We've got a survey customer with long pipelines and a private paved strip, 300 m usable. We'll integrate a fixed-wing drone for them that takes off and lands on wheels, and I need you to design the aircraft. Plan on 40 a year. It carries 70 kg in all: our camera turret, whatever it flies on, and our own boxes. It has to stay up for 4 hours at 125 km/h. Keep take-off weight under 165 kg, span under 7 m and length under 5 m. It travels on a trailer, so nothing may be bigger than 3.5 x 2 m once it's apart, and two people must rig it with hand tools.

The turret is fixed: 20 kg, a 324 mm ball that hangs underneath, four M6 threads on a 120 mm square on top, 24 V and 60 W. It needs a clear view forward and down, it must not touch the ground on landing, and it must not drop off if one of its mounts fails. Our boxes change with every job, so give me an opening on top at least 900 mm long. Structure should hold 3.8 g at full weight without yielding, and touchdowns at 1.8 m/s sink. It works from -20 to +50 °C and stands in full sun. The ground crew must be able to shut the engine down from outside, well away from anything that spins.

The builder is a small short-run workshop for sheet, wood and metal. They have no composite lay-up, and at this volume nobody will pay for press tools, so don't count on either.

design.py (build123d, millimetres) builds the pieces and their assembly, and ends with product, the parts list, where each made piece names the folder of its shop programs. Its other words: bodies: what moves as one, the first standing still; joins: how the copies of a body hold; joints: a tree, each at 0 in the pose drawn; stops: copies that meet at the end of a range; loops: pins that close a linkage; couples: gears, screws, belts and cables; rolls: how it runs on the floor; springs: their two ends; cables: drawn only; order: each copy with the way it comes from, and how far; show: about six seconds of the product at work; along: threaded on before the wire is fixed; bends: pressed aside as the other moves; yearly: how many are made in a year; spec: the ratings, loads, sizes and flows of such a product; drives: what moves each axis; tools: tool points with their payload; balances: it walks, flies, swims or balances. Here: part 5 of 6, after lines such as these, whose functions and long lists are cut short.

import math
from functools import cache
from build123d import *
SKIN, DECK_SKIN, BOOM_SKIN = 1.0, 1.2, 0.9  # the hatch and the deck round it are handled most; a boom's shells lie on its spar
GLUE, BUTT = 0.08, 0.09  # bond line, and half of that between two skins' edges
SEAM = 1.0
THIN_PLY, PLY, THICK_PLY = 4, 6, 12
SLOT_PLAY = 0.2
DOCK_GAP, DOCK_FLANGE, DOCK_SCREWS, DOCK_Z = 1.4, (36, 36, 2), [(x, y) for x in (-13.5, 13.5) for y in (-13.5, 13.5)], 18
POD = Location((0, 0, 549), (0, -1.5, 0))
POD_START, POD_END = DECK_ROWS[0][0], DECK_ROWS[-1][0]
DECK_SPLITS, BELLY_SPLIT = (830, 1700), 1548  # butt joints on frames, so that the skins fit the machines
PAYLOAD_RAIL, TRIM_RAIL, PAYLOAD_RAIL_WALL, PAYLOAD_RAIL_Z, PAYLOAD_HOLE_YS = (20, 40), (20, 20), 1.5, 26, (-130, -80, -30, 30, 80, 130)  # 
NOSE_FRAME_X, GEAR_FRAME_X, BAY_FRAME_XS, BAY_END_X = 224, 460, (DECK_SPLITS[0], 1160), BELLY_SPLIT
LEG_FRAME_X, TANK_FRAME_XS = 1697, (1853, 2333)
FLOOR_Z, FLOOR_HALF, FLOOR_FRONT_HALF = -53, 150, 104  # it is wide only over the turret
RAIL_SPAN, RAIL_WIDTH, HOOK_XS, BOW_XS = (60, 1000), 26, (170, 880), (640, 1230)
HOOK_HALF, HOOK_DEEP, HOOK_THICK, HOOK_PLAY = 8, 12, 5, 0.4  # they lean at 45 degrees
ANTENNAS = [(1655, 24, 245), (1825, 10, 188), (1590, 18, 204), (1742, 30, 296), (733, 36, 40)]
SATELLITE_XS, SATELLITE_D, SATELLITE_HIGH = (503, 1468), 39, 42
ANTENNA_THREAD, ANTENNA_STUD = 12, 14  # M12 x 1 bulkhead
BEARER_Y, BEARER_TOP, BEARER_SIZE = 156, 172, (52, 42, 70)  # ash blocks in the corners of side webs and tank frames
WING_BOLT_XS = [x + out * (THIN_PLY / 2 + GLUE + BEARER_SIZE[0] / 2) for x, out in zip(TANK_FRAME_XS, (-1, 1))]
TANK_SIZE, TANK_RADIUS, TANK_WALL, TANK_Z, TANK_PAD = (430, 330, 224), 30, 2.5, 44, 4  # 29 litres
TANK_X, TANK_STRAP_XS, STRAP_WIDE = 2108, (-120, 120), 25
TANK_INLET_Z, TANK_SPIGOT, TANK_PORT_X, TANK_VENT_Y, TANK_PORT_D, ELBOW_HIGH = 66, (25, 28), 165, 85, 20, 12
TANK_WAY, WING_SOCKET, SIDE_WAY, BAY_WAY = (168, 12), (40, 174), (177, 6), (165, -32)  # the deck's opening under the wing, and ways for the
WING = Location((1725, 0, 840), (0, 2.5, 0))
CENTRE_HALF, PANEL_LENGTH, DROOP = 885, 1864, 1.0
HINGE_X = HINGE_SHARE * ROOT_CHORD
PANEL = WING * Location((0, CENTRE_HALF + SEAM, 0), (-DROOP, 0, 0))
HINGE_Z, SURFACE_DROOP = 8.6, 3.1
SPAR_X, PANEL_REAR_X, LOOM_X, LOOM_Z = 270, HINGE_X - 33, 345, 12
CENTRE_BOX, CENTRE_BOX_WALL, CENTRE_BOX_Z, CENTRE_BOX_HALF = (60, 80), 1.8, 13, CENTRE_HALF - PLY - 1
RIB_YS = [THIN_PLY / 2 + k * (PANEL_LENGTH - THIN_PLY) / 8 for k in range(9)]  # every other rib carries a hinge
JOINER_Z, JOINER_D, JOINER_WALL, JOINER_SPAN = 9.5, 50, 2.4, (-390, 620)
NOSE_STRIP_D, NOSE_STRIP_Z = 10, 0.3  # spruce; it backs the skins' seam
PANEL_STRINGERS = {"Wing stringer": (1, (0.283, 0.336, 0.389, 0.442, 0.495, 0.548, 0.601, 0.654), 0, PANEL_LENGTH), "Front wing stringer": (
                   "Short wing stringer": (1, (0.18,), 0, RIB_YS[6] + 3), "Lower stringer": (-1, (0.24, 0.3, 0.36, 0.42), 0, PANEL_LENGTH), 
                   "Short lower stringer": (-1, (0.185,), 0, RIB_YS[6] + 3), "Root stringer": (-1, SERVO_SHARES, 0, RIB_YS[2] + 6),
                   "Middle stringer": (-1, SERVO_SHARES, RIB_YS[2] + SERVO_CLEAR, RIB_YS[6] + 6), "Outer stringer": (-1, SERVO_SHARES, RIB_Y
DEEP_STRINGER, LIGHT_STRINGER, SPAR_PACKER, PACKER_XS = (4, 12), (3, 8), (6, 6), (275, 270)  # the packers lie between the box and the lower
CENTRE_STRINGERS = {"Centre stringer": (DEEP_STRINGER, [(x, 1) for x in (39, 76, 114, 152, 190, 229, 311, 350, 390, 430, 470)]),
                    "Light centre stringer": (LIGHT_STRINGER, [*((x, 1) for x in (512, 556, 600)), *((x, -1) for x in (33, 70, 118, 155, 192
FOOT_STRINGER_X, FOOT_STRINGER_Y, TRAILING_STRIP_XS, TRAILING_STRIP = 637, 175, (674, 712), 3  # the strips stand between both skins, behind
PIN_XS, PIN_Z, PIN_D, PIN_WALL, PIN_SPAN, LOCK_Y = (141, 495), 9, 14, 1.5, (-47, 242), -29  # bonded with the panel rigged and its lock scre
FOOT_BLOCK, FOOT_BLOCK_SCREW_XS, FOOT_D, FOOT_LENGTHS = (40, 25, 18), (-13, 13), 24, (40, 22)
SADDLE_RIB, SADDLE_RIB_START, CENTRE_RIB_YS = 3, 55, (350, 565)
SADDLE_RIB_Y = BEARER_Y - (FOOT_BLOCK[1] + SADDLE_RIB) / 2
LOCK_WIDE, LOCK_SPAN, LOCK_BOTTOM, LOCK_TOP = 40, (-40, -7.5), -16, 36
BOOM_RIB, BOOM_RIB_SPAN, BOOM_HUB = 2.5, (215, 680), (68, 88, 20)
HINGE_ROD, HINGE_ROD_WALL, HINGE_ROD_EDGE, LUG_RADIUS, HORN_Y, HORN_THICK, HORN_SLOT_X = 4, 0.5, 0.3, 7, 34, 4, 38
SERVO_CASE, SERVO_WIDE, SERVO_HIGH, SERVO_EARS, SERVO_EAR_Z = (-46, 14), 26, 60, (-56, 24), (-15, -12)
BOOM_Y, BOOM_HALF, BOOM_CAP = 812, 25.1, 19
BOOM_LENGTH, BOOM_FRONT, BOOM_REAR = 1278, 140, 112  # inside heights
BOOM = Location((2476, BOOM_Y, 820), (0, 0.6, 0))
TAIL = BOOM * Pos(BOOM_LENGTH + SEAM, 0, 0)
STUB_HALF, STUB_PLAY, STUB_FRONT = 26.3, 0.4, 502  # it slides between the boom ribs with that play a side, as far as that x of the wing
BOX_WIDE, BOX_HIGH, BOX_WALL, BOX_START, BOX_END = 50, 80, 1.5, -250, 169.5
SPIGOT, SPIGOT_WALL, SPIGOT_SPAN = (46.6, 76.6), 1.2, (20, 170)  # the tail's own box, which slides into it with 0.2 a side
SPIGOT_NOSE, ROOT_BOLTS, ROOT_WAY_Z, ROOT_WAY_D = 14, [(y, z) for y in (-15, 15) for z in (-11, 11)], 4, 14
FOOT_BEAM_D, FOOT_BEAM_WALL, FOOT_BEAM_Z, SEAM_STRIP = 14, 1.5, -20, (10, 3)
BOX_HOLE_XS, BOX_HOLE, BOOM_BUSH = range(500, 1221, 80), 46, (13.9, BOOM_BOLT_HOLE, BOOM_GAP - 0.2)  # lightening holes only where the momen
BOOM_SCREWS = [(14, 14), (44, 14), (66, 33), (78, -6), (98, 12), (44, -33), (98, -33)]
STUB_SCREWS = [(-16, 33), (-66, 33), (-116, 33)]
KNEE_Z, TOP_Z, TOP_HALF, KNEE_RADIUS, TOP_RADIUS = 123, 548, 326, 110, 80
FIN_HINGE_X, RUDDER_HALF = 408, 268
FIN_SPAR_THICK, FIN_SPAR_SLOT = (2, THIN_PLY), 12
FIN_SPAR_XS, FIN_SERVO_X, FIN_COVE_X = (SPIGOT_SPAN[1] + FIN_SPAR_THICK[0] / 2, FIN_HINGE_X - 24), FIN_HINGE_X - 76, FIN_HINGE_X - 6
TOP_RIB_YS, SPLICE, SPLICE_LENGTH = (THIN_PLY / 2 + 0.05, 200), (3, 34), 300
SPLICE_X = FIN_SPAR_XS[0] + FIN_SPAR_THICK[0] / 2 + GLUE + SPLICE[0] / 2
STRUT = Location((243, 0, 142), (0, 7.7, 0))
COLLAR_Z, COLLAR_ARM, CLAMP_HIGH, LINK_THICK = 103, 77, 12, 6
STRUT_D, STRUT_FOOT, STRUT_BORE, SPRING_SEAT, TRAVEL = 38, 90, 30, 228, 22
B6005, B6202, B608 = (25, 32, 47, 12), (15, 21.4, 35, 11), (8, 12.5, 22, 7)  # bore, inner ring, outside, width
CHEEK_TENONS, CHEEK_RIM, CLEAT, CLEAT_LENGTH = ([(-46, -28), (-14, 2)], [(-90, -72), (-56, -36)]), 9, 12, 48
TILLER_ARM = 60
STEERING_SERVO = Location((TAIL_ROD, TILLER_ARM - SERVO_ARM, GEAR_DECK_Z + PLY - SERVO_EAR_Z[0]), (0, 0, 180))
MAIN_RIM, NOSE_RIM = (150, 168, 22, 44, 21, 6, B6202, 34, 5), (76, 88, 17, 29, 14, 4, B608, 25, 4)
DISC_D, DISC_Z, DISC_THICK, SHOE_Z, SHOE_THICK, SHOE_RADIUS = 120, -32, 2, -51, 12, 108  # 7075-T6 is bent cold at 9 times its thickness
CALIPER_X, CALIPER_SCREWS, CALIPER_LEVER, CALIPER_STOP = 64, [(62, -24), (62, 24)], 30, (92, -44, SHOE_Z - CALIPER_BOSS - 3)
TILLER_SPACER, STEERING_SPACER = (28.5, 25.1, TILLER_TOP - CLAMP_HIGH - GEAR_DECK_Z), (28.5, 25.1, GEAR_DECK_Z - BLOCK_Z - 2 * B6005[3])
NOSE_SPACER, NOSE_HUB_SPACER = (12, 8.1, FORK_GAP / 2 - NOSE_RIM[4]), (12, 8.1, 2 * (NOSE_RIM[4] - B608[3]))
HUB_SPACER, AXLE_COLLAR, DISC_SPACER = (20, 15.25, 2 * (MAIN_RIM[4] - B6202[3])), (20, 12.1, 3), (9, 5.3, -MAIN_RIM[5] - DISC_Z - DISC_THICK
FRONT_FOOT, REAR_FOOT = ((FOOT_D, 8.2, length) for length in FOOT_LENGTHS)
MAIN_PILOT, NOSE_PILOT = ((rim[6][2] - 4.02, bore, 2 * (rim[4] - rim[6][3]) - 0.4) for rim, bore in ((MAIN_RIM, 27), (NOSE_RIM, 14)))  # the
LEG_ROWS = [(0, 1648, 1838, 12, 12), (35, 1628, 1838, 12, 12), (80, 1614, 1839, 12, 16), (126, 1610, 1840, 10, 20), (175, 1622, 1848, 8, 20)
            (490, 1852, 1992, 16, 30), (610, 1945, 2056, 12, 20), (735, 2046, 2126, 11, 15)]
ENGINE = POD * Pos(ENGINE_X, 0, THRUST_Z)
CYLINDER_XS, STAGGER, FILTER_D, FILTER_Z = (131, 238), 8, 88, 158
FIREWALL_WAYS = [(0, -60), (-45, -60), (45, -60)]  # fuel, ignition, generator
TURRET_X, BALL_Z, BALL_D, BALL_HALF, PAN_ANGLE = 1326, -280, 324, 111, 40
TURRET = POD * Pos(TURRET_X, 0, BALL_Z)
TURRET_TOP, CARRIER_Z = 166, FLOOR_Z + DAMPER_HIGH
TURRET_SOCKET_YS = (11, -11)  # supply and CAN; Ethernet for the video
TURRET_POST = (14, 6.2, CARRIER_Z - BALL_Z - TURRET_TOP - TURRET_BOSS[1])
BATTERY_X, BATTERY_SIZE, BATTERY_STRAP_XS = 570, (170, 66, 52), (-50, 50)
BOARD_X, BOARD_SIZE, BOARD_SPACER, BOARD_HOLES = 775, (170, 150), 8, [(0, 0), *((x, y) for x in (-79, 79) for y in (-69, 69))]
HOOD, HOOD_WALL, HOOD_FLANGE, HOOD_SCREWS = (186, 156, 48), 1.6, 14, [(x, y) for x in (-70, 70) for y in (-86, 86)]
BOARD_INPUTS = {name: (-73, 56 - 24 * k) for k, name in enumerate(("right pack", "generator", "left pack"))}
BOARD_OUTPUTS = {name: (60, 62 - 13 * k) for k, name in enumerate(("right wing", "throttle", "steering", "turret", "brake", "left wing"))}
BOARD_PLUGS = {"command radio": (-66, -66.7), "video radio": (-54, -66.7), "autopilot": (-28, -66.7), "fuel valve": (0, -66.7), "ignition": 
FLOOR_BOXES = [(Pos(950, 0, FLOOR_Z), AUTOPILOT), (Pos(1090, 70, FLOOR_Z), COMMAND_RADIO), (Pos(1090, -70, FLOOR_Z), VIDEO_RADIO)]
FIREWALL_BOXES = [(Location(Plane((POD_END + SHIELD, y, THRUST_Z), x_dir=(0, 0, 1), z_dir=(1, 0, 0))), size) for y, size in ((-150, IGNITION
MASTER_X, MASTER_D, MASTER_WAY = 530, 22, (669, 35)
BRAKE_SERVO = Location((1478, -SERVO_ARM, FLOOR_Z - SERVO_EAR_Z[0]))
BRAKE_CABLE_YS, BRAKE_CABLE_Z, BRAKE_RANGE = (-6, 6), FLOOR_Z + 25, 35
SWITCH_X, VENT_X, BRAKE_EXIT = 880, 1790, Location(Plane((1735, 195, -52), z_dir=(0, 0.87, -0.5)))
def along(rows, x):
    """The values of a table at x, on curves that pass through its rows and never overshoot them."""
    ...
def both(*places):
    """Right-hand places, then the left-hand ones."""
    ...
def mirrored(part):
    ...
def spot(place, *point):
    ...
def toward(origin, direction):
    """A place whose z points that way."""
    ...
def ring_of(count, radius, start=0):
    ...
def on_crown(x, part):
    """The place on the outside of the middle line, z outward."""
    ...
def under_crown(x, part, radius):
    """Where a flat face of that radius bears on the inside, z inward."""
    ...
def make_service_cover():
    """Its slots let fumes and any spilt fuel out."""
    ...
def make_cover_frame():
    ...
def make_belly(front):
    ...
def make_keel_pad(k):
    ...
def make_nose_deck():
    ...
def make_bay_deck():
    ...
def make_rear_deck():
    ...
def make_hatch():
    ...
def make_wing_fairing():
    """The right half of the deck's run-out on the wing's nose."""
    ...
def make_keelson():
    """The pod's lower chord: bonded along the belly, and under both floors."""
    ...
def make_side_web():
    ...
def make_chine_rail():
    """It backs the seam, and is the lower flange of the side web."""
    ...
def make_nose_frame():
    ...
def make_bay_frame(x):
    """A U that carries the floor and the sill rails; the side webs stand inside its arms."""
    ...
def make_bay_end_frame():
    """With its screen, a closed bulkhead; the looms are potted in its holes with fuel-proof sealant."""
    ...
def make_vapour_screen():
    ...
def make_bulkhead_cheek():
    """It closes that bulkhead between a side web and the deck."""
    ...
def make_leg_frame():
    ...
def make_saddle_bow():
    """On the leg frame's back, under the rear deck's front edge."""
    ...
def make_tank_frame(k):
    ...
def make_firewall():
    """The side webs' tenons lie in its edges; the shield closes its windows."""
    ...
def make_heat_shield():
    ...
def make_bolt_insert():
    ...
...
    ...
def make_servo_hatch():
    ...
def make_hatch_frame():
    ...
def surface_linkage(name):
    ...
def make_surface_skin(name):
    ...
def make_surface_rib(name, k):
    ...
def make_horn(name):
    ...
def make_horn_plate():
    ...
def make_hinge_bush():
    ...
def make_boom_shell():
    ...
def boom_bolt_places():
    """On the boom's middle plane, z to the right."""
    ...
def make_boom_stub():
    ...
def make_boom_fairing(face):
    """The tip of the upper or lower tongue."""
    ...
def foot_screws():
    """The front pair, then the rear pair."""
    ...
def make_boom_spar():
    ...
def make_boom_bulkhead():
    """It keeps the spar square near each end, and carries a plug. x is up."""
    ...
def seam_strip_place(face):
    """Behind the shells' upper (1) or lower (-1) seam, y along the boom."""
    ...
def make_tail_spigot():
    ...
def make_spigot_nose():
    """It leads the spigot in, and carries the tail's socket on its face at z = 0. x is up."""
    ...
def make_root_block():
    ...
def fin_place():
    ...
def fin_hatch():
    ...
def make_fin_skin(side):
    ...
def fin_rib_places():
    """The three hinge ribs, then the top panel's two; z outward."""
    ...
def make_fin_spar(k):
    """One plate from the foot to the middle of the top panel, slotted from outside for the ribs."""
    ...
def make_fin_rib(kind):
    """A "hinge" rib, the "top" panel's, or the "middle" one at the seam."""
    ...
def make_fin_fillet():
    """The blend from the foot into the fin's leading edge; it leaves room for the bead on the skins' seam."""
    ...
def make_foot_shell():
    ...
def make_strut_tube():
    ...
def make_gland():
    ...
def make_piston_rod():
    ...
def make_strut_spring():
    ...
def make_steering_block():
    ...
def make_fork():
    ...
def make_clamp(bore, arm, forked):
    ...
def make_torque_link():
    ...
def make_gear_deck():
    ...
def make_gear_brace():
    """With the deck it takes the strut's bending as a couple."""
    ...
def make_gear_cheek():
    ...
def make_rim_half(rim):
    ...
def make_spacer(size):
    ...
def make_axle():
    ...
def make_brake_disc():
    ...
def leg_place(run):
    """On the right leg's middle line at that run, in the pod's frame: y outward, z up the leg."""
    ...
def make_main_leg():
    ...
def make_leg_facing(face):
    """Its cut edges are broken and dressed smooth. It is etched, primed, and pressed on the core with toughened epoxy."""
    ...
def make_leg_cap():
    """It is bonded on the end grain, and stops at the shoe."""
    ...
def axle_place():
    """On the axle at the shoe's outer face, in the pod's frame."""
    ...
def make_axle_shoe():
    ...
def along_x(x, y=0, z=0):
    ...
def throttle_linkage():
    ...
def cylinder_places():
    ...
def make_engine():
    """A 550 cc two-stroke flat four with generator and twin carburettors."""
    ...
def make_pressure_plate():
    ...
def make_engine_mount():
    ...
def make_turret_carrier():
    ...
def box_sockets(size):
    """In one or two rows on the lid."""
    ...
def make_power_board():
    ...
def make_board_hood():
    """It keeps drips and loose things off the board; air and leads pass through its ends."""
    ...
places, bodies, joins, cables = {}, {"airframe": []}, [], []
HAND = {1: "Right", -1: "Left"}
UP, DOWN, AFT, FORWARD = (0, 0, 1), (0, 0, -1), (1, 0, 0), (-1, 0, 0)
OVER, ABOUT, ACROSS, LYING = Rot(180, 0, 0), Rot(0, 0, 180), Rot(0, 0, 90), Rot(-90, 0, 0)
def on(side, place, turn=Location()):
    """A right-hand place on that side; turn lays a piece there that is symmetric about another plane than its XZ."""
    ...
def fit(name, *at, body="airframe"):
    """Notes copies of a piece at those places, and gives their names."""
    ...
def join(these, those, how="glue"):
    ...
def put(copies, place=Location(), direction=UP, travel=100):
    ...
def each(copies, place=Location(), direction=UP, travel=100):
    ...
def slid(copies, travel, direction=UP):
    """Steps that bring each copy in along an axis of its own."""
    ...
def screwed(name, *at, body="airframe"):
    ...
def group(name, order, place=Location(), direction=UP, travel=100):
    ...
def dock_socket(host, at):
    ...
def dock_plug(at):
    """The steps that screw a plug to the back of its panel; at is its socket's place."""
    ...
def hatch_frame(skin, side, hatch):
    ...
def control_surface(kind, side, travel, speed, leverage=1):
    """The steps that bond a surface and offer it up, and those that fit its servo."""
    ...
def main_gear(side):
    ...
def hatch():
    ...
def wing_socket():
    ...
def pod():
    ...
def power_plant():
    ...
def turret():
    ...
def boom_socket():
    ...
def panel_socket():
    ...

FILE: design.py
def centre_wing():
    lower, upper = ([fit(f"{HAND[side]} centre {face} skin", WING)[0] for side in HAND] for face in ("lower", "upper"))
    spar, middle = fit("Centre spar", WING * Pos(SPAR_X, 0, CENTRE_BOX_Z)), fit("Centre rib", WING)
    strip = fit("Centre nose strip", WING * Pos(0, 0.5, 0) * nose_strip_place(-1, 0))
    over, under = ([fit(name, WING * centre_stringer(x, skin))[0] for name, (_, rows) in CENTRE_STRINGERS.items() for x, skin in rows if skin == face] for face in (1, -1))
    trailing, stringers = [fit(name, WING * trailing_strip(k)[1])[0] for k, name in enumerate(TRAILING_NAMES)], over + under
    join(middle, spar + strip + stringers + trailing[:1] + lower + upper)
    join(strip + over + trailing, upper)
    join(strip + under + trailing, lower)
    order, closing, short = put(spar) + put(middle, WING, (0, 1, 0), CENTRE_HALF), [], []
    for side, skins in zip(HAND, zip(lower, upper)):
        hand, out = HAND[side].lower(), (0, side, 0)
        ribs = [fit(name, on(side, WING * Pos(0, y, 0)))[0] for name, y in zip(CENTRE_RIB_NAMES, [SADDLE_RIB_Y, *CENTRE_RIB_YS, *boom_rib_ys()])]
        end, sleeve_tube = fit("End rib", on(side, PANEL * Pos(0, -DOCK_GAP - PLY / 2, 0))), fit("Joiner sleeve", on(side, PANEL * Pos(SPAR_X, 0, JOINER_Z), ABOUT))
        seats = [fit(name, on(side, seat_place(k) * turn))[0] for k in (0, 1) for name, turn in zip(SEAT_NAMES[::1 - 2 * k], (Location(), OVER))]
        blocks = fit("Foot block", *(on(side, WING * at, ABOUT) for at in foot_block_places()))
        feet = [fit(name, on(side, POD * Pos(x, BEARER_Y, BEARER_TOP)))[0] for name, x in zip(("Front wing foot", "Rear wing foot"), WING_BOLT_XS)]
        lock, lock_nut = fit("Lock block", on(side, PANEL * Pos(PIN_XS[0], 0, PIN_Z), ABOUT)), fit("Nut plate M6", on(side, PANEL * Pos(PIN_XS[0], LOCK_Y, PIN_Z + LOCK_BOTTOM) * OVER))
        nuts = fit("Nut plate M6", *(on(side, WING * toward((x, boom_rib_ys()[0] - BOOM_RIB / 2, z), (0, -1, 0))) for x, z in boom_bolts()))
        grommets = fit("Rib grommet", *(on(side, WING * toward((LOOM_X, y + face * BOOM_RIB / 2, LOOM_Z), (0, face, 0))) for y, face in zip(boom_rib_ys(), (-1, 1))))
        wall = fit("Socket plate", on(side, boom_socket() * Pos(0, 0, -THIN_PLY / 2)))
        boom_end, panel_end = dock_socket(wall, on(side, boom_socket())), dock_socket(end, on(side, panel_socket()))
        join(ribs + end, skins)
        join(ribs, spar)
        join(ribs[1:-2], stringers + trailing[:1])
        join(ribs[:1], over[1:] + under[1:] + trailing[:1])
        for face, skin in zip((-1, 1), skins):
            stub = fit("Short centre stringer", WING * centre_stringer(FOOT_STRINGER_X, face, side * (FOOT_STRINGER_Y + centre_stringer_half()) / 2))
            z = CENTRE_BOX_Z + face * (CENTRE_BOX[1] / 2 + GLUE + SPAR_PACKER[1] / 2)
            packers = [fit(PACKER_NAMES[k > 0], WING * Pos(PACKER_XS[face > 0], side * (a + b) / 2, z))[0] for k, (a, b) in enumerate(packer_spans())]
            join(stub + packers, [skin])
            join(stub, ribs[1:-2])
            join(packers, spar)
            short += slid(stub, 15) + put(packers, WING, (0, 0, face), 15)
        join(seats, spar + sleeve_tube)
        join(end, lock + sleeve_tube)
        join(lock, lock_nut)
        join(nuts, ribs[-2:-1])
        join(wall, ribs[-2:])
        join(skins[:1], skins[1:])
        for rib, grommet in zip(ribs[-2:], grommets):
            join([rib], [grommet], "press")
        for block, foot in zip(blocks, feet):
            join([block], [foot])
        order += each(ribs, WING, out, CENTRE_HALF) + slid(nuts + grommets, 10) + put(wall, WING) + boom_end + put(blocks, WING)
        order += screwed("Cap screw M5x16", *(on(side, WING * place) for at in foot_block_places() for place in foot_screw_places(at)))
        order += group(f"{hand} sleeve", put(sleeve_tube) + slid(seats, 20), WING, out, 400) + put(lock, WING) + slid(lock_nut, 10) + put(end, on(side, PANEL), out, 10) + panel_end
        fairing = fit(f"{HAND[side]} wing fairing", POD)
        join(fairing, skins[1:])
        closing += slid(feet, 45, DOWN) + put(fairing, WING, FORWARD, 180)
    order += slid(stringers, 15) + short + put(trailing, WING, AFT, 10) + put(strip, WING, FORWARD, 20) + each(lower, WING, DOWN, 60) + each(upper, WING) + closing
    heads = [both(WING * at * Pos(0, 0, FOOT_BLOCK[2] / 2)) for at in foot_block_places()]
    return group("centre wing", order, POD, UP, 60) + screwed("Cap screw M8x80", *heads[0]) + screwed("Cap screw M8x60", *heads[1])


def outer_wing(side):
    hand, panel, out, inward = HAND[side], on(side, PANEL), (0, side, 0), (0, -side, 0)
    lower = [fit(f"{hand} {bay} lower skin", panel)[0] for bay in ("inner", "outer")]
    upper, rear = fit(f"{hand} wing upper skin", panel), fit("Rear spar", on(side, PANEL * Pos(PANEL_REAR_X, 0, 0) * ACROSS))
    ribs = [fit(f"Wing rib {k + 1}", on(side, PANEL * Pos(0, y, 0)))[0] for k, y in enumerate(RIB_YS)]
    joiner, tube = (fit(name, on(side, PANEL * Pos(SPAR_X, 0, JOINER_Z), ABOUT)) for name in ("Wing joiner", "Outer spar"))
    nose = fit("Joiner nose", on(side, PANEL * Pos(SPAR_X, JOINER_SPAN[0], JOINER_Z) * LYING))
    stringers, strip = [], fit("Wing nose strip", on(side, PANEL * nose_strip_place(0, PANEL_LENGTH)))
    pins = fit("Wing pin", *(on(side, PANEL * Pos(x, 0, PIN_Z), ABOUT) for x in PIN_XS))
    tips = [fit(f"{hand} tip {face} skin", panel)[0] for face in ("lower", "upper")]
    tip_rib = fit("Tip rib", on(side, PANEL * Pos(0, PANEL_LENGTH + 0.1 + THIN_PLY / 2, 0)))
    hinge_rod = fit("Wing hinge rod", on(side, PANEL * Pos(HINGE_X, 0, HINGE_Z), ABOUT))
    join(joiner, ribs[:3] + tube + nose)
    join(tube, ribs[3:])
    join(rear, ribs)
    for name, (face, _, y0, y1) in PANEL_STRINGERS.items():
        row = fit(name, *(on(side, PANEL * at) for at in panel_stringers(name)))
        join(row, [rib for rib, y in zip(ribs, RIB_YS) if y0 < y < y1])
        join(row, upper if face > 0 else [skin for bay, skin in enumerate(lower) if y0 < bay_span(bay)[1] and y1 > bay_span(bay)[0]])
        stringers += row
    join(lower, rear + upper + strip)
    join(lower[:1], ribs[:5])
    join(lower[1:], ribs[4:])
    join(upper, rear + ribs + strip)
    join(pins, ribs[:2])
    join(ribs[:1], hinge_rod)  # a drop at its end only, so that the rod can be drawn
    join(tip_rib, tips + ribs[-1:])
    join(tips[:1], tips[1:])
    order = put(joiner) + put(tube, panel, out, 130) + slid(nose, 15, DOWN)
    order += group(f"{hand.lower()} root rib", put(ribs[:1]) + dock_plug(on(side, panel_socket())), panel, out, PANEL_LENGTH + 10) + each(ribs[1:], panel, out, PANEL_LENGTH + 10) + put(rear, panel, DOWN, 50) + put(pins, panel, inward, 250)
    order += slid(stringers, 16) + put(strip, panel, FORWARD, 200)
    for bay, skin in enumerate(lower):
        order += group(f"{hand.lower()} lower skin {bay + 1}", put([skin]) + hatch_frame([skin], side, PANEL * wing_hatch(bay)), panel, DOWN, 60)
    order += put(upper, panel) + put(tip_rib, panel, out, 10) + put(tips[:1], panel, DOWN, 50) + put(tips[1:], panel, UP, 50)
    flap, aileron = control_surface("flap", side, [0, 30], 20), control_surface("aileron", side, [-20, 20], 200)
    order += flap[0] + aileron[0] + put(hinge_rod, panel, inward, PANEL_LENGTH) + flap[1] + aileron[1]
    return group(f"{hand.lower()} wing", order, panel, out, 420) + screwed("Cap screw M6x60", on(side, PANEL * Pos(PIN_XS[0], LOCK_Y, PIN_Z + LOCK_TOP)))


def side_places(place, points, half):
    return [place * toward((x, y * half, z), (0, y, 0)) for y in (1, -1) for x, z in points]


def rivet_nuts(host, place, points, half):
    nuts = fit("Rivet nut", *side_places(place, points, half))
    join(host, nuts, "crimp")
    return put(nuts[:len(points)], place, (0, 1, 0), 10) + put(nuts[len(points):], place, (0, -1, 0), 10)


def boom(side):
    at, hand = on(side, BOOM), HAND[side].lower()
    stub, spar, shells = fit("Boom stub", at), fit("Boom spar", at), fit("Right boom shell", at) + fit("Left boom shell", at)
    bushes = fit("Boom bush", *(at * place * Pos(0, 0, -BOOM_BUSH[2] / 2) for place in boom_bolt_places()))
    strips = fit("Boom seam strip", *(at * seam_strip_place(face) for face in (1, -1)))
    join(spar, bushes + shells)
    join(shells, strips)
    join(shells[:1], shells[1:])
    built = put(spar) + rivet_nuts(spar, at, STUB_SCREWS + BOOM_SCREWS, BOX_WIDE / 2)
    for end, socket, travel in (("front", boom_socket(), 40), ("rear", tail_socket(), BOX_END + 40)):
        wall = fit("Boom bulkhead", on(side, socket * Pos(0, 0, DOCK_GAP + THIN_PLY / 2)))
        join(spar, wall)
        built += group(f"{hand} boom's {end} plug", put(wall) + dock_plug(on(side, socket)), on(side, socket), DOWN, travel)
    built += put(stub, at, FORWARD, 260) + slid(bushes, BOX_WIDE + 5)
    built += put(shells[:1], at, (0, 1, 0), 30) + put(strips, at, (0, -1, 0), 30) + put(shells[1:], at, (0, -1, 0), 30)
    built += screwed("Button screw M3x10", *side_places(at, STUB_SCREWS, STUB_HALF), *side_places(at, BOOM_SCREWS, BOOM_HALF + BOOM_SKIN))
    order = group(f"{hand} boom", built, BOOM, AFT, 290)
    for face, name in ((1, "upper"), (-1, "lower")):
        tongue = fit(f"{name.capitalize()} boom fairing", at)
        join(tongue, [f"{HAND[side]} centre {name} skin-1"])
        order += put(tongue, at, (0, 0, face), 40)
    return order + screwed("Fitted bolt 6x66", *(on(side, WING * toward((x, boom_rib_ys()[1] + BOOM_RIB / 2, z), (0, 1, 0))) for x, z in boom_bolts()))


def tail_socket():
    return TAIL * along_x(SPIGOT_SPAN[0] - SPIGOT_NOSE, 0, DOCK_Z) * Rot(0, 180, 0)


def fin_root(side, spars):
    """The steps that build the spigot, bolt the front spar to it and bond the rear one to the foot beam."""
    tail = on(side, TAIL)
    spigot, block = fit("Tail spigot", tail), fit("Root block", tail * Pos(SPIGOT_SPAN[1] - THICK_PLY / 2, 0, 0) * ACROSS)
    nose, beam = fit("Spigot nose", on(side, tail_socket() * Pos(-DOCK_Z, 0, 0))), fit("Foot beam", tail * Pos(0, 0, FOOT_BEAM_Z) * Rot(0, 0, -90))
    join(spigot, block + nose)
    join(beam, block + spars)
    socket = dock_socket(nose, on(side, tail_socket()))
    order = put(spigot) + rivet_nuts(spigot, tail, foot_screws()[:2], SPIGOT[0] / 2) + put(nose, tail, FORWARD, 10) + socket + put(block, tail, AFT, 15) + put(spars[:1], tail, AFT, 10)
    order += screwed("Cap screw M5x12", *(tail * along_x(SPIGOT_SPAN[1] + FIN_SPAR_THICK[0], y, z) for y, z in ROOT_BOLTS))
    return order + put(beam, tail, AFT, 20) + put(spars[1:], tail, AFT, 10)

def fin(side):
    hand, at, tail = HAND[side], on(side, fin_place()), on(side, TAIL)
    spars = [fit(name, on(side, TAIL * Pos(x, 0, 0) * ACROSS))[0] for name, x in zip(("Front fin spar", "Rear fin spar"), FIN_SPAR_XS)]
    ribs = [fit(name, on(side, place))[0] for name, place in zip(["Fin hinge rib"] * 3 + ["Tail middle rib", "Tail top rib"], fin_rib_places())]
    skins = [fit(f"{hand} fin {face} skin", at)[0] for face in ("inner", "outer")]
    feet = fit("Right foot shell", tail) + fit("Left foot shell", tail)
    hinge_rod = fit("Fin hinge rod", at * Pos(FIN_HINGE_X, 0, 0))
    join(spars, ribs + skins + feet)
    join(skins, ribs)
    join(skins[:1], skins[1:])
    join(feet[:1], feet[1:])
    for foot, skin in zip(feet[::side], skins[::-1]):
        join([foot], [skin])
    join(hinge_rod, ribs[:1])
    blend = fit("Fin fillet", tail)
    join(blend, skins)
    rudder = control_surface("ruddervator", side, [-25, 25], 200, 0.75)
    order = fin_root(side, spars) + put(ribs[:3], at, UP, 50) + put(ribs[4:], tail, UP, 50) + put(ribs[3:4], tail, (0, -side, 0), 10) + rudder[0] + put(hinge_rod, at, (0, side, 0), 2 * RUDDER_HALF + 10)
    order += group(f"{hand.lower()} fin skin", put(skins[:1]) + hatch_frame(skins[:1], side, fin_place() * fin_hatch()), tail, (0, -0.96 * side, -0.28), 40) + put(skins[1:], at, UP, 40)
    order += put(feet[:1], tail, (0, 1, 0), 30) + put(feet[1:], tail, (0, -1, 0), 30) + put(blend, tail, FORWARD, 50)
    return group(f"{hand.lower()} fin", order + rudder[1], tail, (0, side, 0), SPLICE_LENGTH / 2 + 10)


def tail():
    splice = fit("Tail splice", TAIL * Pos(SPLICE_X, -BOOM_Y, TOP_Z))
    order = put(splice) + fin(1) + fin(-1)
    join(splice, ["Front fin spar-1", "Front fin spar-2"])
    join(["Tail middle rib-1"], ["Tail middle rib-2"])
    screws = [at for side in HAND for at in side_places(on(side, TAIL), foot_screws(), BOOM_HALF + SKIN + BUTT)]
    return group("tail", order, TAIL, AFT, BOX_END + 40) + screwed("Button screw M3x12", *screws)


# ---------------------------------------------------------------- looms, hoses and brake cables
def run(place, *points, side=1):
    """Points of a frame, on one side."""
    return [Vector(x, side * y, z) for x, y, z in (spot(place, *p) for p in points)]


def cable(d, points, finish="black rubber", ends=("airframe", "airframe")):
    ways = [((p - a).normalized() + (b - p).normalized() if a != p != b else b - a).normalized() for a, p, b in zip([points[0], *points], points, [*points[1:], points[-1]])]
    owners = [ends[0], *["airframe"] * (len(points) - 2), ends[1]]
    cables.append({"d": d, "finish": finish, "through": [[body, [round(v, 2) for v in p], [round(v, 3) for v in w]] for body, p, w in zip(owners, points, ways)]})


def board_lead(socket, high=26):
    """From a plug on the board out of the hood: the packs' forward, the others aft."""
    x, y = {**BOARD_INPUTS, **BOARD_OUTPUTS, **BOARD_PLUGS}[socket]
    out = -1 if "pack" in socket else 1
    beyond = [(x + 30 * out, y, high), (out * (HOOD[0] / 2 + 4), y, high)] * (out * x < HOOD[0] / 2 - 36)
    return run(POD * Pos(BOARD_X, 0, FLOOR_Z + BOARD_SPACER + 1.6), (x, y, 0), (x, y, 8), (x + 18 * out, y, high), *beyond)


def box_lead(box, socket, high=18):
    """Into one of a case's sockets."""
    at, size = box
    return run(POD * at * Pos(*box_sockets(size)[socket], size[2] + 8), (0, 0, high), (0, 0, 0))


def turret_lead(k):
    return run(TURRET * Pos(0, TURRET_SOCKET_YS[k], TURRET_TOP), (0, 0, 80), (0, 0, 46))


def servo_lead(servo_at, side=1):
    return run(servo_at * Pos(SERVO_CASE[0], 0, 10 - SERVO_HIGH), (-12, 0, 0), (0, 0, 0), side=side)


def aft_way(side, lane, beyond=False):
    """Beside the bay's floor and through the leg frame, or on beside the tank; lane is its place in the holes."""
    (y, z), tank = ring_of(4, 5.5, 90)[lane], [(x, *SIDE_WAY) for x in (TANK_FRAME_XS[0] - 25, TANK_FRAME_XS[0] + 15, TANK_X, TANK_FRAME_XS[1] - 20, TANK_FRAME_XS[1] + 20)]
    bay = [(x, *BAY_WAY) for x in (1060, BAY_FRAME_XS[1], BAY_END_X - 25, BAY_END_X + 20)]
    return run(POD * Pos(0, y, z), (950, 125, -22), *bay, (LEG_FRAME_X, 140, 5), *tank * beyond, side=side)


def wing_loom(side):
    hand, back, lead = HAND[side].lower(), [(0, 0, -20), (0, 0, -38)], [(0, 0, 30), (0, 0, 48)]
    at = lambda place, *points: run(place, *points, side=side)
    cable(7, board_lead(f"{hand} wing") + at(POD, (892, 66, -8)) + aft_way(side, 0) + at(POD, (1750, 95, 70), (1800, 55, 135)) + at(wing_socket(), *back[::-1]))
    rising = at(POD, (1975, 52, 172), (2050, 115, 170), (2160, 128, 170), (2196, 85, 170), (2160, 42, 170), (2100, 40, 170)) + at(WING, (LOOM_X, 40, -36), (LOOM_X, 50, -5), (LOOM_X, 95, LOOM_Z), *((LOOM_X - 2, y, LOOM_Z) for y in (SADDLE_RIB_Y, *CENTRE_RIB_YS, boom_rib_ys()[0])))
    cable(7, at(wing_socket(), *lead) + rising + at(panel_socket() * Pos(-3, 0, 0), (0, 0, -48), back[0]))
    cable(5, at(panel_socket() * Pos(4, 0, 0), back[0], (0, 0, -48)) + at(WING, (LOOM_X + 35, BOOM_Y, LOOM_Z)) + at(boom_socket(), *back[::-1]))
    for bay, kind in enumerate(("flap", "aileron")):
        ribs = at(PANEL * Pos(LOOM_X + 3 - 6 * bay, 0, LOOM_Z), (0, 50, 0), *((0, y + dy, 0) for y in RIB_YS[1:3 + 4 * bay] for dy in (-15, 15)))
        cable(5, at(panel_socket() * Pos(3 - 6 * bay, 0, 0), lead[0]) + ribs + servo_lead(surface_linkage(kind)["servo"], side))
    # The boom's lead is long enough for its plugs to be wired outside the spar
    slack = at(BOOM, (-190, 0, 22), (0, 0, 22)) + at(TAIL, *((x, 0, 26 * (-1) ** k) for k, x in enumerate(range(-1100, -100, 62))))
    cable(5, at(boom_socket(), lead[0]) + slack + at(tail_socket(), *lead[::-1]))
    branch = at(TAIL, (SPIGOT_SPAN[1] - 30, 0, ROOT_WAY_Z), (SPIGOT_SPAN[1] + 15, 0, ROOT_WAY_Z), (228, 0, 45), (235, -4, 105)) + at(fin_place(), (235, RUDDER_HALF, 0), (235, 135, 0))
    cable(5, at(tail_socket(), *back) + branch + servo_lead(surface_linkage("ruddervator")["servo"], side))


def brake_cable(side):
    at = lambda place, *points: run(place, *points, side=side)
    wire = at(POD, *((x, BRAKE_CABLE_YS[1], BRAKE_CABLE_Z) for x in (BRAKE_SERVO.position.X, BAY_END_X - 15, BAY_END_X, BAY_END_X + 16, BAY_END_X + 34)))
    sheath = at(POD, (LEG_FRAME_X, 110, -10)) + at(POD * BRAKE_EXIT, (0, 0, -25), (0, 0, 15))
    sheath += [p for along_leg, off in ((330, 15), (480, 15), (600, 16), (680, 30)) for p in at(POD * leg_place(along_leg), (along(LEG_ROWS, along_leg)[1] - 25, -off, 0))]
    stop = POD * axle_place() * LYING * Pos(0, 0, -SHOE_Z) * Pos(CALIPER_STOP)
    cable(4, wire + sheath + at(stop, (-22, -55, -18), (0, -14, 0), (0, 10, 0), (0, -CALIPER_STOP[1], 0)), ends=("brake servo", f"{HAND[side].lower()} brake"))


def looms():
    autopilot, command, video = FLOOR_BOXES
    ignition, regulator = FIREWALL_BOXES
    for side, hand in HAND.items():
        way_down, master = POD * Pos(*MASTER_WAY, FLOOR_Z), POD * on_crown(MASTER_X, "belly") * Pos(0, 0, -44)
        pack = run(POD * Pos(BATTERY_X + BATTERY_SIZE[0] / 2, MASTER_WAY[1] - 14, FLOOR_Z + 42), (0, 0, 0), (10, 4, -8), side=side)
        for lane, end in ((-4, pack), (4, board_lead(f"{hand.lower()} pack"))):
            cable(6, end + run(way_down * Pos(0, lane, 0), (0, 0, 8), (-2, 0, -10), (-35, 0, -24), side=side) + run(master, (35, 18 * side, 2), (9, 4 * side, 2), side=1), "red rubber")
        wing_loom(side)
        brake_cable(side)
    down = lambda side: run(POD, (900, 95 * side, -22), (905, 118 * side, -56), (880, 100 * side, -78))
    cable(5, board_lead("steering") + down(1) + run(POD, (BAY_FRAME_XS[0] + 12, 54, -80), (BAY_FRAME_XS[0] - 20, 54, -80), (640, 70, -92), (GEAR_FRAME_X + 30, 47, -80), (GEAR_FRAME_X - 6, 46, -79), (GEAR_FRAME_X - 14, 30, -56)) + servo_lead(STRUT * STEERING_SERVO))
    cable(5, board_lead("brake") + run(POD, (882, -30, -10)) + down(-1)[:2] + run(POD, (960, -85, -82), (BAY_FRAME_XS[1] - 25, -50, -82), (BAY_FRAME_XS[1] + 20, -50, -82), (1260, -25, -72), (1350, -36, -70)) + servo_lead(POD * BRAKE_SERVO))
    cable(5, board_lead("throttle") + aft_way(1, 1, True) + run(POD, (2440, 120, 90)) + servo_lead(throttle_linkage()["servo"]))
    cable(7, board_lead("turret") + run(POD, (900, 25, -10), (925, 20, 14), (1000, 0, 34), (1200, 0, 12), (TURRET_X - 28, TURRET_SOCKET_YS[0], 5)) + turret_lead(0))
    cable(6, box_lead(video, 3)[::-1] + run(POD, (1160, -48, 14), (1230, -24, 10), (TURRET_X - 28, TURRET_SOCKET_YS[1], 5)) + turret_lead(1), "blue rubber")

    # Autopilot and radios: a socket for every lead
    for k, plug in enumerate(("autopilot", "run", "CAN")):
        cable(3, board_lead(plug) + run(POD, (885, -40 + 12 * k, 2)) + box_lead(autopilot, k))
    for box, plug, socket, y in ((command, "command radio", 9, 45), (video, "video radio", 8, -45)):
        cable(4, board_lead(plug, 32) + run(POD, (900, -55, 12), (975, y, 22)) + box_lead(box, 0))
        cable(3, box_lead(autopilot, socket)[::-1] + run(POD, (1025, y, 16)) + box_lead(box, 1))
    for x, socket in zip(SATELLITE_XS, (5, 7)):
        cable(3, run(POD * on_crown(x, "deck"), (0, 0, -ANTENNA_STUD), (0, 0, -40)) + run(POD, ((x + 950) / 2, 60, 120)) + box_lead(autopilot, socket, 40), "grey rubber")
    for (x, *_), (box, socket), y in zip(ANTENNAS, ((video, 2), (command, 2), (command, 3), (command, 4), (autopilot, 6)), (-1, 1, 1, 1, -1)):
        if x < BELLY_SPLIT:
            lead = run(POD, (BAY_FRAME_XS[0] - 30, 50 * y, -86), (BAY_FRAME_XS[0] + 10, 50 * y, -84), (935, 116 * y, -60))
        else:  # over the keelson, and forward through the bulkhead with the looms
            lead = run(POD, *[(LEG_FRAME_X, 85 * y, -38)] * (x > LEG_FRAME_X), (1625, 140 * y, -45)) + aft_way(y, 3)[4:0:-1] + run(POD, (1005, 138 * y, -5))
        cable(3, run(POD * on_crown(x, "belly"), (0, 0, -ANTENNA_STUD), (0, 0, -24)) + lead + run(POD, (990, 100 * y, 10)) + box_lead(box, socket, 25), "grey rubber")
    for socket, y in ((3, 2), (4, -2)):
        cable(4, run(POD, (POD_START + 40, y, 0), (110, y, 5), (NOSE_FRAME_X, y, 60), (BATTERY_X, 2 * y, 50), (850, 4 * y, 50)) + box_lead(autopilot, socket, 30), "clear")

    # Engine: generator, crank pickup, ignition, fuel valve and stop switch
    for side, box, plug, d in ((-1, ignition, "ignition", 4), (1, regulator, "generator", 6)):
        way_out = run(POD * Pos(POD_END, *FIREWALL_WAYS[2]), (-120, 50, 30), (-28, 0, 0), (2, 0, 0), (20, 22, -6), (24, 85, -4), (55, 112, 20), side=side)
        cable(d, board_lead(plug, 33) + aft_way(side, 2, True) + way_out + box_lead(box, 0), "red rubber" if side > 0 else "black rubber")
    cable(6, box_lead(regulator, 1)[::-1] + run(ENGINE, (30, 115, 12), (18, 85, 0), (18, 65, 0)))
    cable(3, box_lead(ignition, 1)[::-1] + run(ENGINE, (28, -110, -28), (18, -80, -22), (18, -62, -20)), "grey rubber")
    cable(3, board_lead("fuel valve", 29) + aft_way(-1, 1, True) + run(POD * Pos(POD_END - THICK_PLY - 16, *FIREWALL_WAYS[0]), (-110, -70, 55), (-35, 0, 26), (-10, 0, 26)))
    cable(4, board_lead("switch", 22) + run(POD, (925, -100, -20), (945, -120, -56), (925, -75, -74)) + run(POD * on_crown(SWITCH_X, "belly"), (8, 18, -48), (0, 0, -30), (0, 0, -16)))
    for k, at in enumerate(cylinder_places()):
        over = run(ENGINE, (38, -95, 95), (36 + 6 * k, 0, 100 - 8 * k), (50, 120, 92)) if k < 2 else run(ENGINE, (45, -175 - 4 * k, 72 + 4 * k))
        cable(5, box_lead(ignition, (4, 5, 2, 3)[k], 22)[::-1] + over + run(ENGINE * at, (-55 if k < 2 else 55, 215, 82), (0, 223, 50), (0, 223, 10)))

    # Fuel: vent from the valve in the tank's crown, looped higher than the fuel stands in the neck; feed from a weighted pickup through the valve to the carburettors
    vent, outlet = (POD * Pos(TANK_X, 0, TANK_Z) * port for port in tank_ports()[1:])
    loop_up = run(POD, (1830, TANK_VENT_Y, 168), (1790, 95, 145), (1735, 95, 150), (1690, 80, 180), (1672, 62, 240), (1638, 54, 270), (1604, 60, 236), (1612, 60, 150), (1690, -45, 100), (1760, -45, 0))
    cable(10, run(vent, (28, 0, ELBOW_HIGH), (60, 0, ELBOW_HIGH)) + loop_up + run(POD * under_crown(VENT_X, "belly", 11), (0, 0, 50), (0, 0, 22)), "clear")
    tank, low = POD * Pos(TANK_X, 0, TANK_Z), TANK_WALL + 9 - TANK_SIZE[2] / 2
    cable(8, run(outlet, (0, 0, -24), (0, 0, -60)) + run(tank, (178, 0, low + 40), (160, 0, low + 3), (145, 0, low)), "clear")
    cable(16, run(tank, (145, 0, low), (120, 0, low)), "brass")
    valve = POD * Pos(POD_END - THICK_PLY, *FIREWALL_WAYS[0])
    cable(10, run(outlet, (28, 0, ELBOW_HIGH), (72, 0, ELBOW_HIGH), (125, -10, -30)) + run(valve, (-160, -5, 35), (-105, 0, 0), (-72, 0, 0)), "clear")
    cable(10, run(valve, (36, 0, 0), (50, 0, 0)) + run(ENGINE, (40, 60, -75), (48, 78, 0), (45, 55, 85), (62, 0, 115), (CYLINDER_XS[0] - 44, 0, 115)), "clear")


ANTENNA_NAMES = ["Video antenna", "Beacon antenna", "Telemetry antenna", "Command antenna", "Radar altimeter"]
WINDOW_NAMES = ["Zoom window", "Thermal window", "Rangefinder window"]
TRAILING_NAMES, PACKER_NAMES = ["Rear web strip", "Trailing strip"], ["Short spar packer", "Spar packer"]
CENTRE_RIB_NAMES = ["Saddle rib", "Centre rib", "Centre rib", "Inner boom rib", "Outer boom rib"]
SEAT_NAMES = ["Thick sleeve seat", "Thin sleeve seat"]
TIE_NAMES = ["Upper cross tie", "Lower cross tie"]
# The turret goes on before the engine and the tail, so that the aircraft stands on its nose wheel all the while
ORDER = pod() + main_gear(1) + main_gear(-1) + turret() + power_plant() + centre_wing() + boom(1) + boom(-1) + tail() + outer_wing(1) + outer_wing(-1) + hatch()
looms()


def made(material, finish, *names):
    return {name: {"folder": name.lower().replace(" ", "_"), "material": material, "finish": finish} for name in names}


def thread(male, d, pitch, place, start, end):
    return {"male": male, "d": d, "pitch": pitch, "from": spot(place, 0, 0, start), "to": spot(place, 0, 0, end)}


def bought(name, finish, material, grams, *threads):
    return {"bought": name, "finish": finish, "material": material, "grams": grams, "threads": list(threads)}


def tapped(holes, length):
    return [thread(False, h["tap"], COARSE[h["tap"]], h["at"], 0, -length) for h in holes if "tap" in h]


if __name__ == "__main__":
    assembly = Compound(children=[
        *[at * make_belly(True) for at in places["Front belly"]],  # Front belly
        *[at * make_belly(False) for at in places["Rear belly"]],  # Rear belly
        *[at * make_nose_deck() for at in places["Nose deck"]],  # Nose deck
        *[at * make_bay_deck() for at in places["Bay deck"]],  # Bay deck
        *[at * make_rear_deck() for at in places["Rear deck"]],  # Rear deck
        *[at * make_hatch() for at in places["Hatch"]],  # Hatch
        *[at * make_centre_skin(1) for at in places["Right centre upper skin"]],  # Right centre upper skin
        *[at * mirrored(make_centre_skin(1)) for at in places["Left centre upper skin"]],  # Left centre upper skin
        *[at * make_centre_skin(-1) for at in places["Right centre lower skin"]],  # Right centre lower skin
        *[at * mirrored(make_centre_skin(-1)) for at in places["Left centre lower skin"]],  # Left centre lower skin
        *[at * make_panel_upper_skin() for at in places["Right wing upper skin"]],  # Right wing upper skin
        *[at * mirrored(make_panel_upper_skin()) for at in places["Left wing upper skin"]],  # Left wing upper skin
        *[at * make_panel_lower_skin(0) for at in places["Right inner lower skin"]],  # Right inner lower skin
        *[at * mirrored(make_panel_lower_skin(0)) for at in places["Left inner lower skin"]],  # Left inner lower skin
        *[at * make_panel_lower_skin(1) for at in places["Right outer lower skin"]],  # Right outer lower skin
        *[at * mirrored(make_panel_lower_skin(1)) for at in places["Left outer lower skin"]],  # Left outer lower skin
        *[at * make_tip_skin(1) for at in places["Right tip upper skin"]],  # Right tip upper skin
        *[at * mirrored(make_tip_skin(1)) for at in places["Left tip upper skin"]],  # Left tip upper skin
        *[at * make_tip_skin(-1) for at in places["Right tip lower skin"]],  # Right tip lower skin
        *[at * mirrored(make_tip_skin(-1)) for at in places["Left tip lower skin"]],  # Left tip lower skin
        *[at * make_boom_shell() for at in places["Right boom shell"]],  # Right boom shell
        *[at * mirrored(make_boom_shell()) for at in places["Left boom shell"]],  # Left boom shell
        *[at * make_foot_shell() for at in places["Right foot shell"]],  # Right foot shell
        *[at * mirrored(make_foot_shell()) for at in places["Left foot shell"]],  # Left foot shell
        *[at * make_fin_skin(1) for at in places["Right fin outer skin"]],  # Right fin outer skin
        *[at * mirrored(make_fin_skin(1)) for at in places["Left fin outer skin"]],  # Left fin outer skin
        *[at * make_fin_skin(-1) for at in places["Right fin inner skin"]],  # Right fin inner skin
        *[at * mirrored(make_fin_skin(-1)) for at in places["Left fin inner skin"]],  # Left fin inner skin
        *[at * make_surface_skin("flap") for at in places["Flap skin A"]],  # Flap skin A
        *[at * mirrored(make_surface_skin("flap")) for at in places["Flap skin B"]],  # Flap skin B
        *[at * make_surface_skin("aileron") for at in places["Aileron skin A"]],  # Aileron skin A
        *[at * mirrored(make_surface_skin("aileron")) for at in places["Aileron skin B"]],  # Aileron skin B
        *[at * make_surface_skin("ruddervator") for at in places["Ruddervator skin A"]],  # Ruddervator skin A
        *[at * mirrored(make_surface_skin("ruddervator")) for at in places["Ruddervator skin B"]],  # Ruddervator skin B
        *[at * make_servo_hatch() for at in places["Right servo hatch"]],  # Right servo hatch
        *[at * mirrored(make_servo_hatch()) for at in places["Left servo hatch"]],  # Left servo hatch
        *[at * make_wing_fairing() for at in places["Right wing fairing"]],  # Right wing fairing
        *[at * mirrored(make_wing_fairing()) for at in places["Left wing fairing"]],  # Left wing fairing
        *[at * make_boom_stub() for at in places["Boom stub"]],  # Boom stub
        *[at * make_boom_fairing(1) for at in places["Upper boom fairing"]],  # Upper boom fairing
        *[at * make_boom_fairing(-1) for at in places["Lower boom fairing"]],  # Lower boom fairing
        *[at * make_fin_fillet() for at in places["Fin fillet"]],  # Fin fillet
        *[at * make_nose_frame() for at in places["Nose frame"]],  # Nose frame
        *[at * make_bay_frame(GEAR_FRAME_X) for at in places["Gear frame"]],  # Gear frame
        *[at * make_bay_frame(BAY_FRAME_XS[0]) for at in places["Front bay frame"]],  # Front bay frame
        *[at * make_bay_frame(BAY_FRAME_XS[1]) for at in places["Rear bay frame"]],  # Rear bay frame
        *[at * make_bay_end_frame() for at in places["Bay end frame"]],  # Bay end frame
        *[at * make_bulkhead_cheek() for at in places["Bulkhead cheek"]],  # Bulkhead cheek
        *[at * make_vapour_screen() for at in places["Vapour screen"]],  # Vapour screen
        *[at * make_leg_cap() for at in places["Leg cap"]],  # Leg cap
        *[at * make_leg_frame() for at in places["Leg frame"]],  # Leg frame
        *[at * make_saddle_bow() for at in places["Saddle bow"]],  # Saddle bow
        *[at * make_tank_frame(0) for at in places["Front tank frame"]],  # Front tank frame
        *[at * make_tank_frame(1) for at in places["Rear tank frame"]],  # Rear tank frame
        *[at * make_firewall() for at in places["Firewall"]],  # Firewall
        *[at * make_leg_pad() for at in places["Leg pad"]],  # Leg pad
        *[at * make_bay_floor() for at in places["Bay floor"]],  # Bay floor
        *[at * make_tank_floor() for at in places["Tank floor"]],  # Tank floor
        *[at * make_rail(-SEAM, HOOK_PLAY, PLY) for at in places["Sill rail"]],  # Sill rail
        *[at * make_rail(PLY, SLOT_PLAY / 2, 0) for at in places["Hatch rail"]],  # Hatch rail
        *[at * make_keelson() for at in places["Keelson"]],  # Keelson
        *[at * make_side_web() for at in places["Side web"]],  # Side web
        *[at * make_chine_rail() for at in places["Chine rail"]],  # Chine rail
        *[at * make_cover_frame() for at in places["Cover frame"]],  # Cover frame
        *[at * make_gear_brace() for at in places["Gear brace"]],  # Gear brace
        *[at * make_hatch_bow(BOW_XS[0]) for at in places["Front hatch bow"]],  # Front hatch bow
        *[at * make_hatch_bow(BOW_XS[1]) for at in places["Rear hatch bow"]],  # Rear hatch bow
        *[at * make_clasp_pad(False) for at in places["Deck clasp pad"]],  # Deck clasp pad
        *[at * make_clasp_pad(True) for at in places["Hatch clasp pad"]],  # Hatch clasp pad
        *[at * make_gear_deck() for at in places["Gear deck"]],  # Gear deck
        *[at * make_gear_cheek() for at in places["Gear cheek"]],  # Gear cheek
        *[at * make_centre_rib() for at in places["Centre rib"]],  # Centre rib
        *[at * make_end_rib() for at in places["End rib"]],  # End rib
        *[at * make_socket_plate() for at in places["Socket plate"]],  # Socket plate
        *[at * make_boom_bulkhead() for at in places["Boom bulkhead"]],  # Boom bulkhead
        *[at * make_panel_rear_spar() for at in places["Rear spar"]],  # Rear spar
        *[at * make_panel_rib(0) for at in places["Wing rib 1"]],  # Wing rib 1
        *[at * make_panel_rib(1) for at in places["Wing rib 2"]],  # Wing rib 2
        *[at * make_panel_rib(2) for at in places["Wing rib 3"]],  # Wing rib 3
        *[at * make_panel_rib(3) for at in places["Wing rib 4"]],  # Wing rib 4
        *[at * make_panel_rib(4) for at in places["Wing rib 5"]],  # Wing rib 5
        *[at * make_panel_rib(5) for at in places["Wing rib 6"]],  # Wing rib 6
        *[at * make_panel_rib(6) for at in places["Wing rib 7"]],  # Wing rib 7
        *[at * make_panel_rib(7) for at in places["Wing rib 8"]],  # Wing rib 8
        *[at * make_panel_rib(8) for at in places["Wing rib 9"]],  # Wing rib 9
        *[at * make_tip_rib() for at in places["Tip rib"]],  # Tip rib
        *[at * make_hatch_frame() for at in places["Servo hatch frame"]],  # Servo hatch frame
        *[at * make_surface_rib("flap", 0) for at in places["Flap rib 1"]],  # Flap rib 1
        *[at * make_surface_rib("flap", 1) for at in places["Flap rib 2"]],  # Flap rib 2
        *[at * make_surface_rib("flap", 2) for at in places["Flap rib 3"]],  # Flap rib 3
        *[at * make_surface_rib("aileron", 0) for at in places["Aileron rib 1"]],  # Aileron rib 1
        *[at * make_surface_rib("aileron", 1) for at in places["Aileron rib 2"]],  # Aileron rib 2
        *[at * make_surface_rib("aileron", 2) for at in places["Aileron rib 3"]],  # Aileron rib 3
        *[at * make_surface_rib("ruddervator", 0) for at in places["Ruddervator rib 1"]],  # Ruddervator rib 1
        *[at * make_fin_spar(1) for at in places["Rear fin spar"]],  # Rear fin spar
        *[at * make_fin_rib("hinge") for at in places["Fin hinge rib"]],  # Fin hinge rib
        *[at * make_fin_rib("top") for at in places["Tail top rib"]],  # Tail top rib
        *[at * make_fin_rib("middle") for at in places["Tail middle rib"]],  # Tail middle rib
        *[at * make_keel_pad(0) for at in places["Front keel pad"]],  # Front keel pad
        *[at * make_keel_pad(1) for at in places["Rear keel pad"]],  # Rear keel pad
        *[at * make_joiner_nose() for at in places["Joiner nose"]],  # Joiner nose
        *[at * make_spigot_nose() for at in places["Spigot nose"]],  # Spigot nose
        *[at * make_service_cover() for at in places["Service cover"]],  # Service cover
        *[at * make_horn_plate() for at in places["Horn plate"]],  # Horn plate
        *[at * make_wing_bearer() for at in places["Wing bearer"]],  # Wing bearer
        *[at * make_lock_block() for at in places["Lock block"]],  # Lock block
        *[at * make_centre_stringer(DEEP_STRINGER, 2 * centre_stringer_half()) for at in places["Centre stringer"]],  # Centre stringer
        *[at * make_centre_stringer(LIGHT_STRINGER, 2 * centre_stringer_half()) for at in places["Light centre stringer"]],  # Light centre stringer
        *[at * make_centre_stringer(LIGHT_STRINGER, centre_stringer_half() - FOOT_STRINGER_Y) for at in places["Short centre stringer"]],  # Short centre stringer
        *[at * make_strip(trailing_strip(0)[0], 2 * centre_stringer_half()) for at in places["Rear web strip"]],  # Rear web strip
        *[at * make_strip(trailing_strip(1)[0], 2 * centre_stringer_half()) for at in places["Trailing strip"]],  # Trailing strip
        *[at * make_strip(SPAR_PACKER, packer_length(0)) for at in places["Short spar packer"]],  # Short spar packer
        *[at * make_strip(SPAR_PACKER, packer_length(1)) for at in places["Spar packer"]],  # Spar packer
        *[at * make_panel_stringer("Wing stringer") for at in places["Wing stringer"]],  # Wing stringer
        *[at * make_panel_stringer("Front wing stringer") for at in places["Front wing stringer"]],  # Front wing stringer
        *[at * make_panel_stringer("Short wing stringer") for at in places["Short wing stringer"]],  # Short wing stringer
        *[at * make_panel_stringer("Lower stringer") for at in places["Lower stringer"]],  # Lower stringer
        *[at * make_panel_stringer("Front lower stringer") for at in places["Front lower stringer"]],  # Front lower stringer
        *[at * make_panel_stringer("Short lower stringer") for at in places["Short lower stringer"]],  # Short lower stringer
        *[at * make_panel_stringer("Root stringer") for at in places["Root stringer"]],  # Root stringer
        *[at * make_panel_stringer("Middle stringer") for at in places["Middle stringer"]],  # Middle stringer
        *[at * make_panel_stringer("Outer stringer") for at in places["Outer stringer"]],  # Outer stringer
        *[at * make_strip((CLEAT, CLEAT), CLEAT_LENGTH) for at in places["Gear cleat"]],  # Gear cleat
        *[at * make_tube(NOSE_STRIP_D, 0, (-CENTRE_BOX_HALF, CENTRE_BOX_HALF)) for at in places["Centre nose strip"]],  # Centre nose strip
        *[at * make_tube(NOSE_STRIP_D, 0, (-PANEL_LENGTH / 2, PANEL_LENGTH / 2)) for at in places["Wing nose strip"]],  # Wing nose strip
        *[at * make_strip(SEAM_STRIP, BOOM_LENGTH - 4) for at in places["Boom seam strip"]],  # Boom seam strip
        *[at * make_main_leg() for at in places["Right leg"]],  # Right leg
        *[at * mirrored(make_main_leg()) for at in places["Left leg"]],  # Left leg
        *[at * make_leg_facing(1) for at in places["Right outer leg facing"]],  # Right outer leg facing
        *[at * mirrored(make_leg_facing(1)) for at in places["Left outer leg facing"]],  # Left outer leg facing
        *[at * make_leg_facing(-1) for at in places["Right inner leg facing"]],  # Right inner leg facing
        *[at * mirrored(make_leg_facing(-1)) for at in places["Left inner leg facing"]],  # Left inner leg facing
        *[at * make_bolt_insert() for at in places["Bolt insert"]],  # Bolt insert
        *[at * make_bearer_insert() for at in places["Bearer insert"]],  # Bearer insert
        *[at * make_cross_tie(0) for at in places["Upper cross tie"]],  # Upper cross tie
        *[at * make_cross_tie(1) for at in places["Lower cross tie"]],  # Lower cross tie
        *[at * make_payload_rail(PAYLOAD_RAIL) for at in places["Payload rail"]],  # Payload rail
        *[at * make_payload_rail(TRIM_RAIL) for at in places["Trim rail"]],  # Trim rail
        *[at * make_nose_cone() for at in places["Nose cone"]],  # Nose cone
        *[at * make_filler_neck() for at in places["Filler neck"]],  # Filler neck
        *[at * make_foot_block() for at in places["Foot block"]],  # Foot block
        *[at * make_spacer(FRONT_FOOT) for at in places["Front wing foot"]],  # Front wing foot
        *[at * make_spacer(REAR_FOOT) for at in places["Rear wing foot"]],  # Rear wing foot
        *[at * make_joiner_sleeve() for at in places["Joiner sleeve"]],  # Joiner sleeve
        *[at * make_sleeve_seat(0) for at in places["Thick sleeve seat"]],  # Thick sleeve seat
        *[at * make_sleeve_seat(1) for at in places["Thin sleeve seat"]],  # Thin sleeve seat
        *[at * make_wing_pin() for at in places["Wing pin"]],  # Wing pin
        *[at * make_boom_spar() for at in places["Boom spar"]],  # Boom spar
        *[at * make_tail_spigot() for at in places["Tail spigot"]],  # Tail spigot
        *[at * make_root_block() for at in places["Root block"]],  # Root block

        *[at * make_tube(FOOT_BEAM_D, FOOT_BEAM_WALL, (SPIGOT_SPAN[1] - THICK_PLY, FIN_SPAR_XS[1] + 4)) for at in places["Foot beam"]],  # Foot beam
        *[at * make_spacer(BOOM_BUSH) for at in places["Boom bush"]],  # Boom bush
        *[at * make_hatch_hook() for at in places["Hatch hook"]],  # Hatch hook
        *[at * make_strut_tube() for at in places["Strut tube"]],  # Strut tube
        *[at * make_gland() for at in places["Strut gland"]],  # Strut gland
        *[at * make_steering_block() for at in places["Steering block"]],  # Steering block
        *[at * make_fork() for at in places["Fork"]],  # Fork
        *[at * make_clamp(STRUT_D, COLLAR_ARM, True) for at in places["Strut collar"]],  # Strut collar
        *[at * make_clamp(B6005[0], TILLER_ARM, False) for at in places["Tiller"]],  # Tiller
        *[at * make_torque_link() for at in places["Torque link"]],  # Torque link
        *[at * make_rim_half(NOSE_RIM) for at in places["Nose rim half"]],  # Nose rim half
        *[at * make_spacer(TILLER_SPACER) for at in places["Tiller spacer"]],  # Tiller spacer
        *[at * make_spacer(STEERING_SPACER) for at in places["Steering spacer"]],  # Steering spacer
        *[at * make_spacer(NOSE_SPACER) for at in places["Nose spacer"]],  # Nose spacer
        *[at * make_spacer(NOSE_HUB_SPACER) for at in places["Nose hub spacer"]],  # Nose hub spacer
        *[at * make_spacer(HUB_SPACER) for at in places["Main hub spacer"]],  # Main hub spacer
        *[at * make_spacer(AXLE_COLLAR) for at in places["Axle collar"]],  # Axle collar
        *[at * make_spacer(DISC_SPACER) for at in places["Disc spacer"]],  # Disc spacer
        *[at * make_spacer(MAIN_PILOT) for at in places["Main rim pilot"]],  # Main rim pilot
        *[at * make_spacer(NOSE_PILOT) for at in places["Nose rim pilot"]],  # Nose rim pilot
        *[at * make_engine_mount() for at in places["Engine mount"]],  # Engine mount
        *[at * make_turret_carrier() for at in places["Turret carrier"]],  # Turret carrier
        *[at * make_spacer(TURRET_POST) for at in places["Turret post"]],  # Turret post
        *[at * make_pressure_plate() for at in places["Pressure plate"]],  # Pressure plate
        *[at * make_horn("flap") for at in places["Flap horn"]],  # Flap horn
        *[at * make_horn("aileron") for at in places["Aileron horn"]],  # Aileron horn
        *[at * make_horn("ruddervator") for at in places["Ruddervator horn"]],  # Ruddervator horn
        *[at * make_centre_spar() for at in places["Centre spar"]],  # Centre spar
        *[at * make_saddle_rib() for at in places["Saddle rib"]],  # Saddle rib
        *[at * make_boom_rib(0) for at in places["Inner boom rib"]],  # Inner boom rib
        *[at * make_boom_rib(1) for at in places["Outer boom rib"]],  # Outer boom rib
        *[at * make_fin_spar(0) for at in places["Front fin spar"]],  # Front fin spar
        *[at * make_strip(SPLICE, SPLICE_LENGTH) for at in places["Tail splice"]],  # Tail splice
        *[at * make_axle_shoe() for at in places["Right axle shoe"]],  # Right axle shoe
        *[at * mirrored(make_axle_shoe()) for at in places["Left axle shoe"]],  # Left axle shoe
        *[at * make_piston_rod() for at in places["Piston rod"]],  # Piston rod
        *[at * make_wing_joiner() for at in places["Wing joiner"]],  # Wing joiner
        *[at * make_outer_spar() for at in places["Outer spar"]],  # Outer spar
        *[at * make_rim_half(MAIN_RIM) for at in places["Main rim half"]],  # Main rim half
        *[at * make_filler_cap() for at in places["Filler cap"]],  # Filler cap
        *[at * make_heat_shield() for at in places["Heat shield"]],  # Heat shield
        *[at * make_hatch_clasp() for at in places["Hatch clasp"]],  # Hatch clasp
        *[at * make_brake_disc() for at in places["Brake disc"]],  # Brake disc
        *[at * make_tube(HINGE_ROD, HINGE_ROD_WALL, (0, PANEL_LENGTH), HINGE_ROD_EDGE) for at in places["Wing hinge rod"]],  # Wing hinge rod
        *[at * make_tube(HINGE_ROD, HINGE_ROD_WALL, (-RUDDER_HALF - THIN_PLY / 2, RUDDER_HALF + THIN_PLY / 2), HINGE_ROD_EDGE) for at in places["Fin hinge rod"]],  # Fin hinge rod
        *[at * make_axle() for at in places["Axle"]],  # Axle
        *[at * make_strut_spring() for at in places["Strut spring"]],  # Strut spring
        *[at * make_hinge_bush() for at in places["Hinge bush"]],  # Hinge bush
        *[at * make_fuel_tank() for at in places["Fuel tank"]],  # Fuel tank
        *[at * make_tank_pad() for at in places["Tank pad"]],  # Tank pad
        *[at * make_power_board() for at in places["Power board"]],  # Power board
        *[at * make_board_hood() for at in places["Board hood"]],  # Board hood
        *[at * make_engine() for at in places["Engine"]],  # Engine
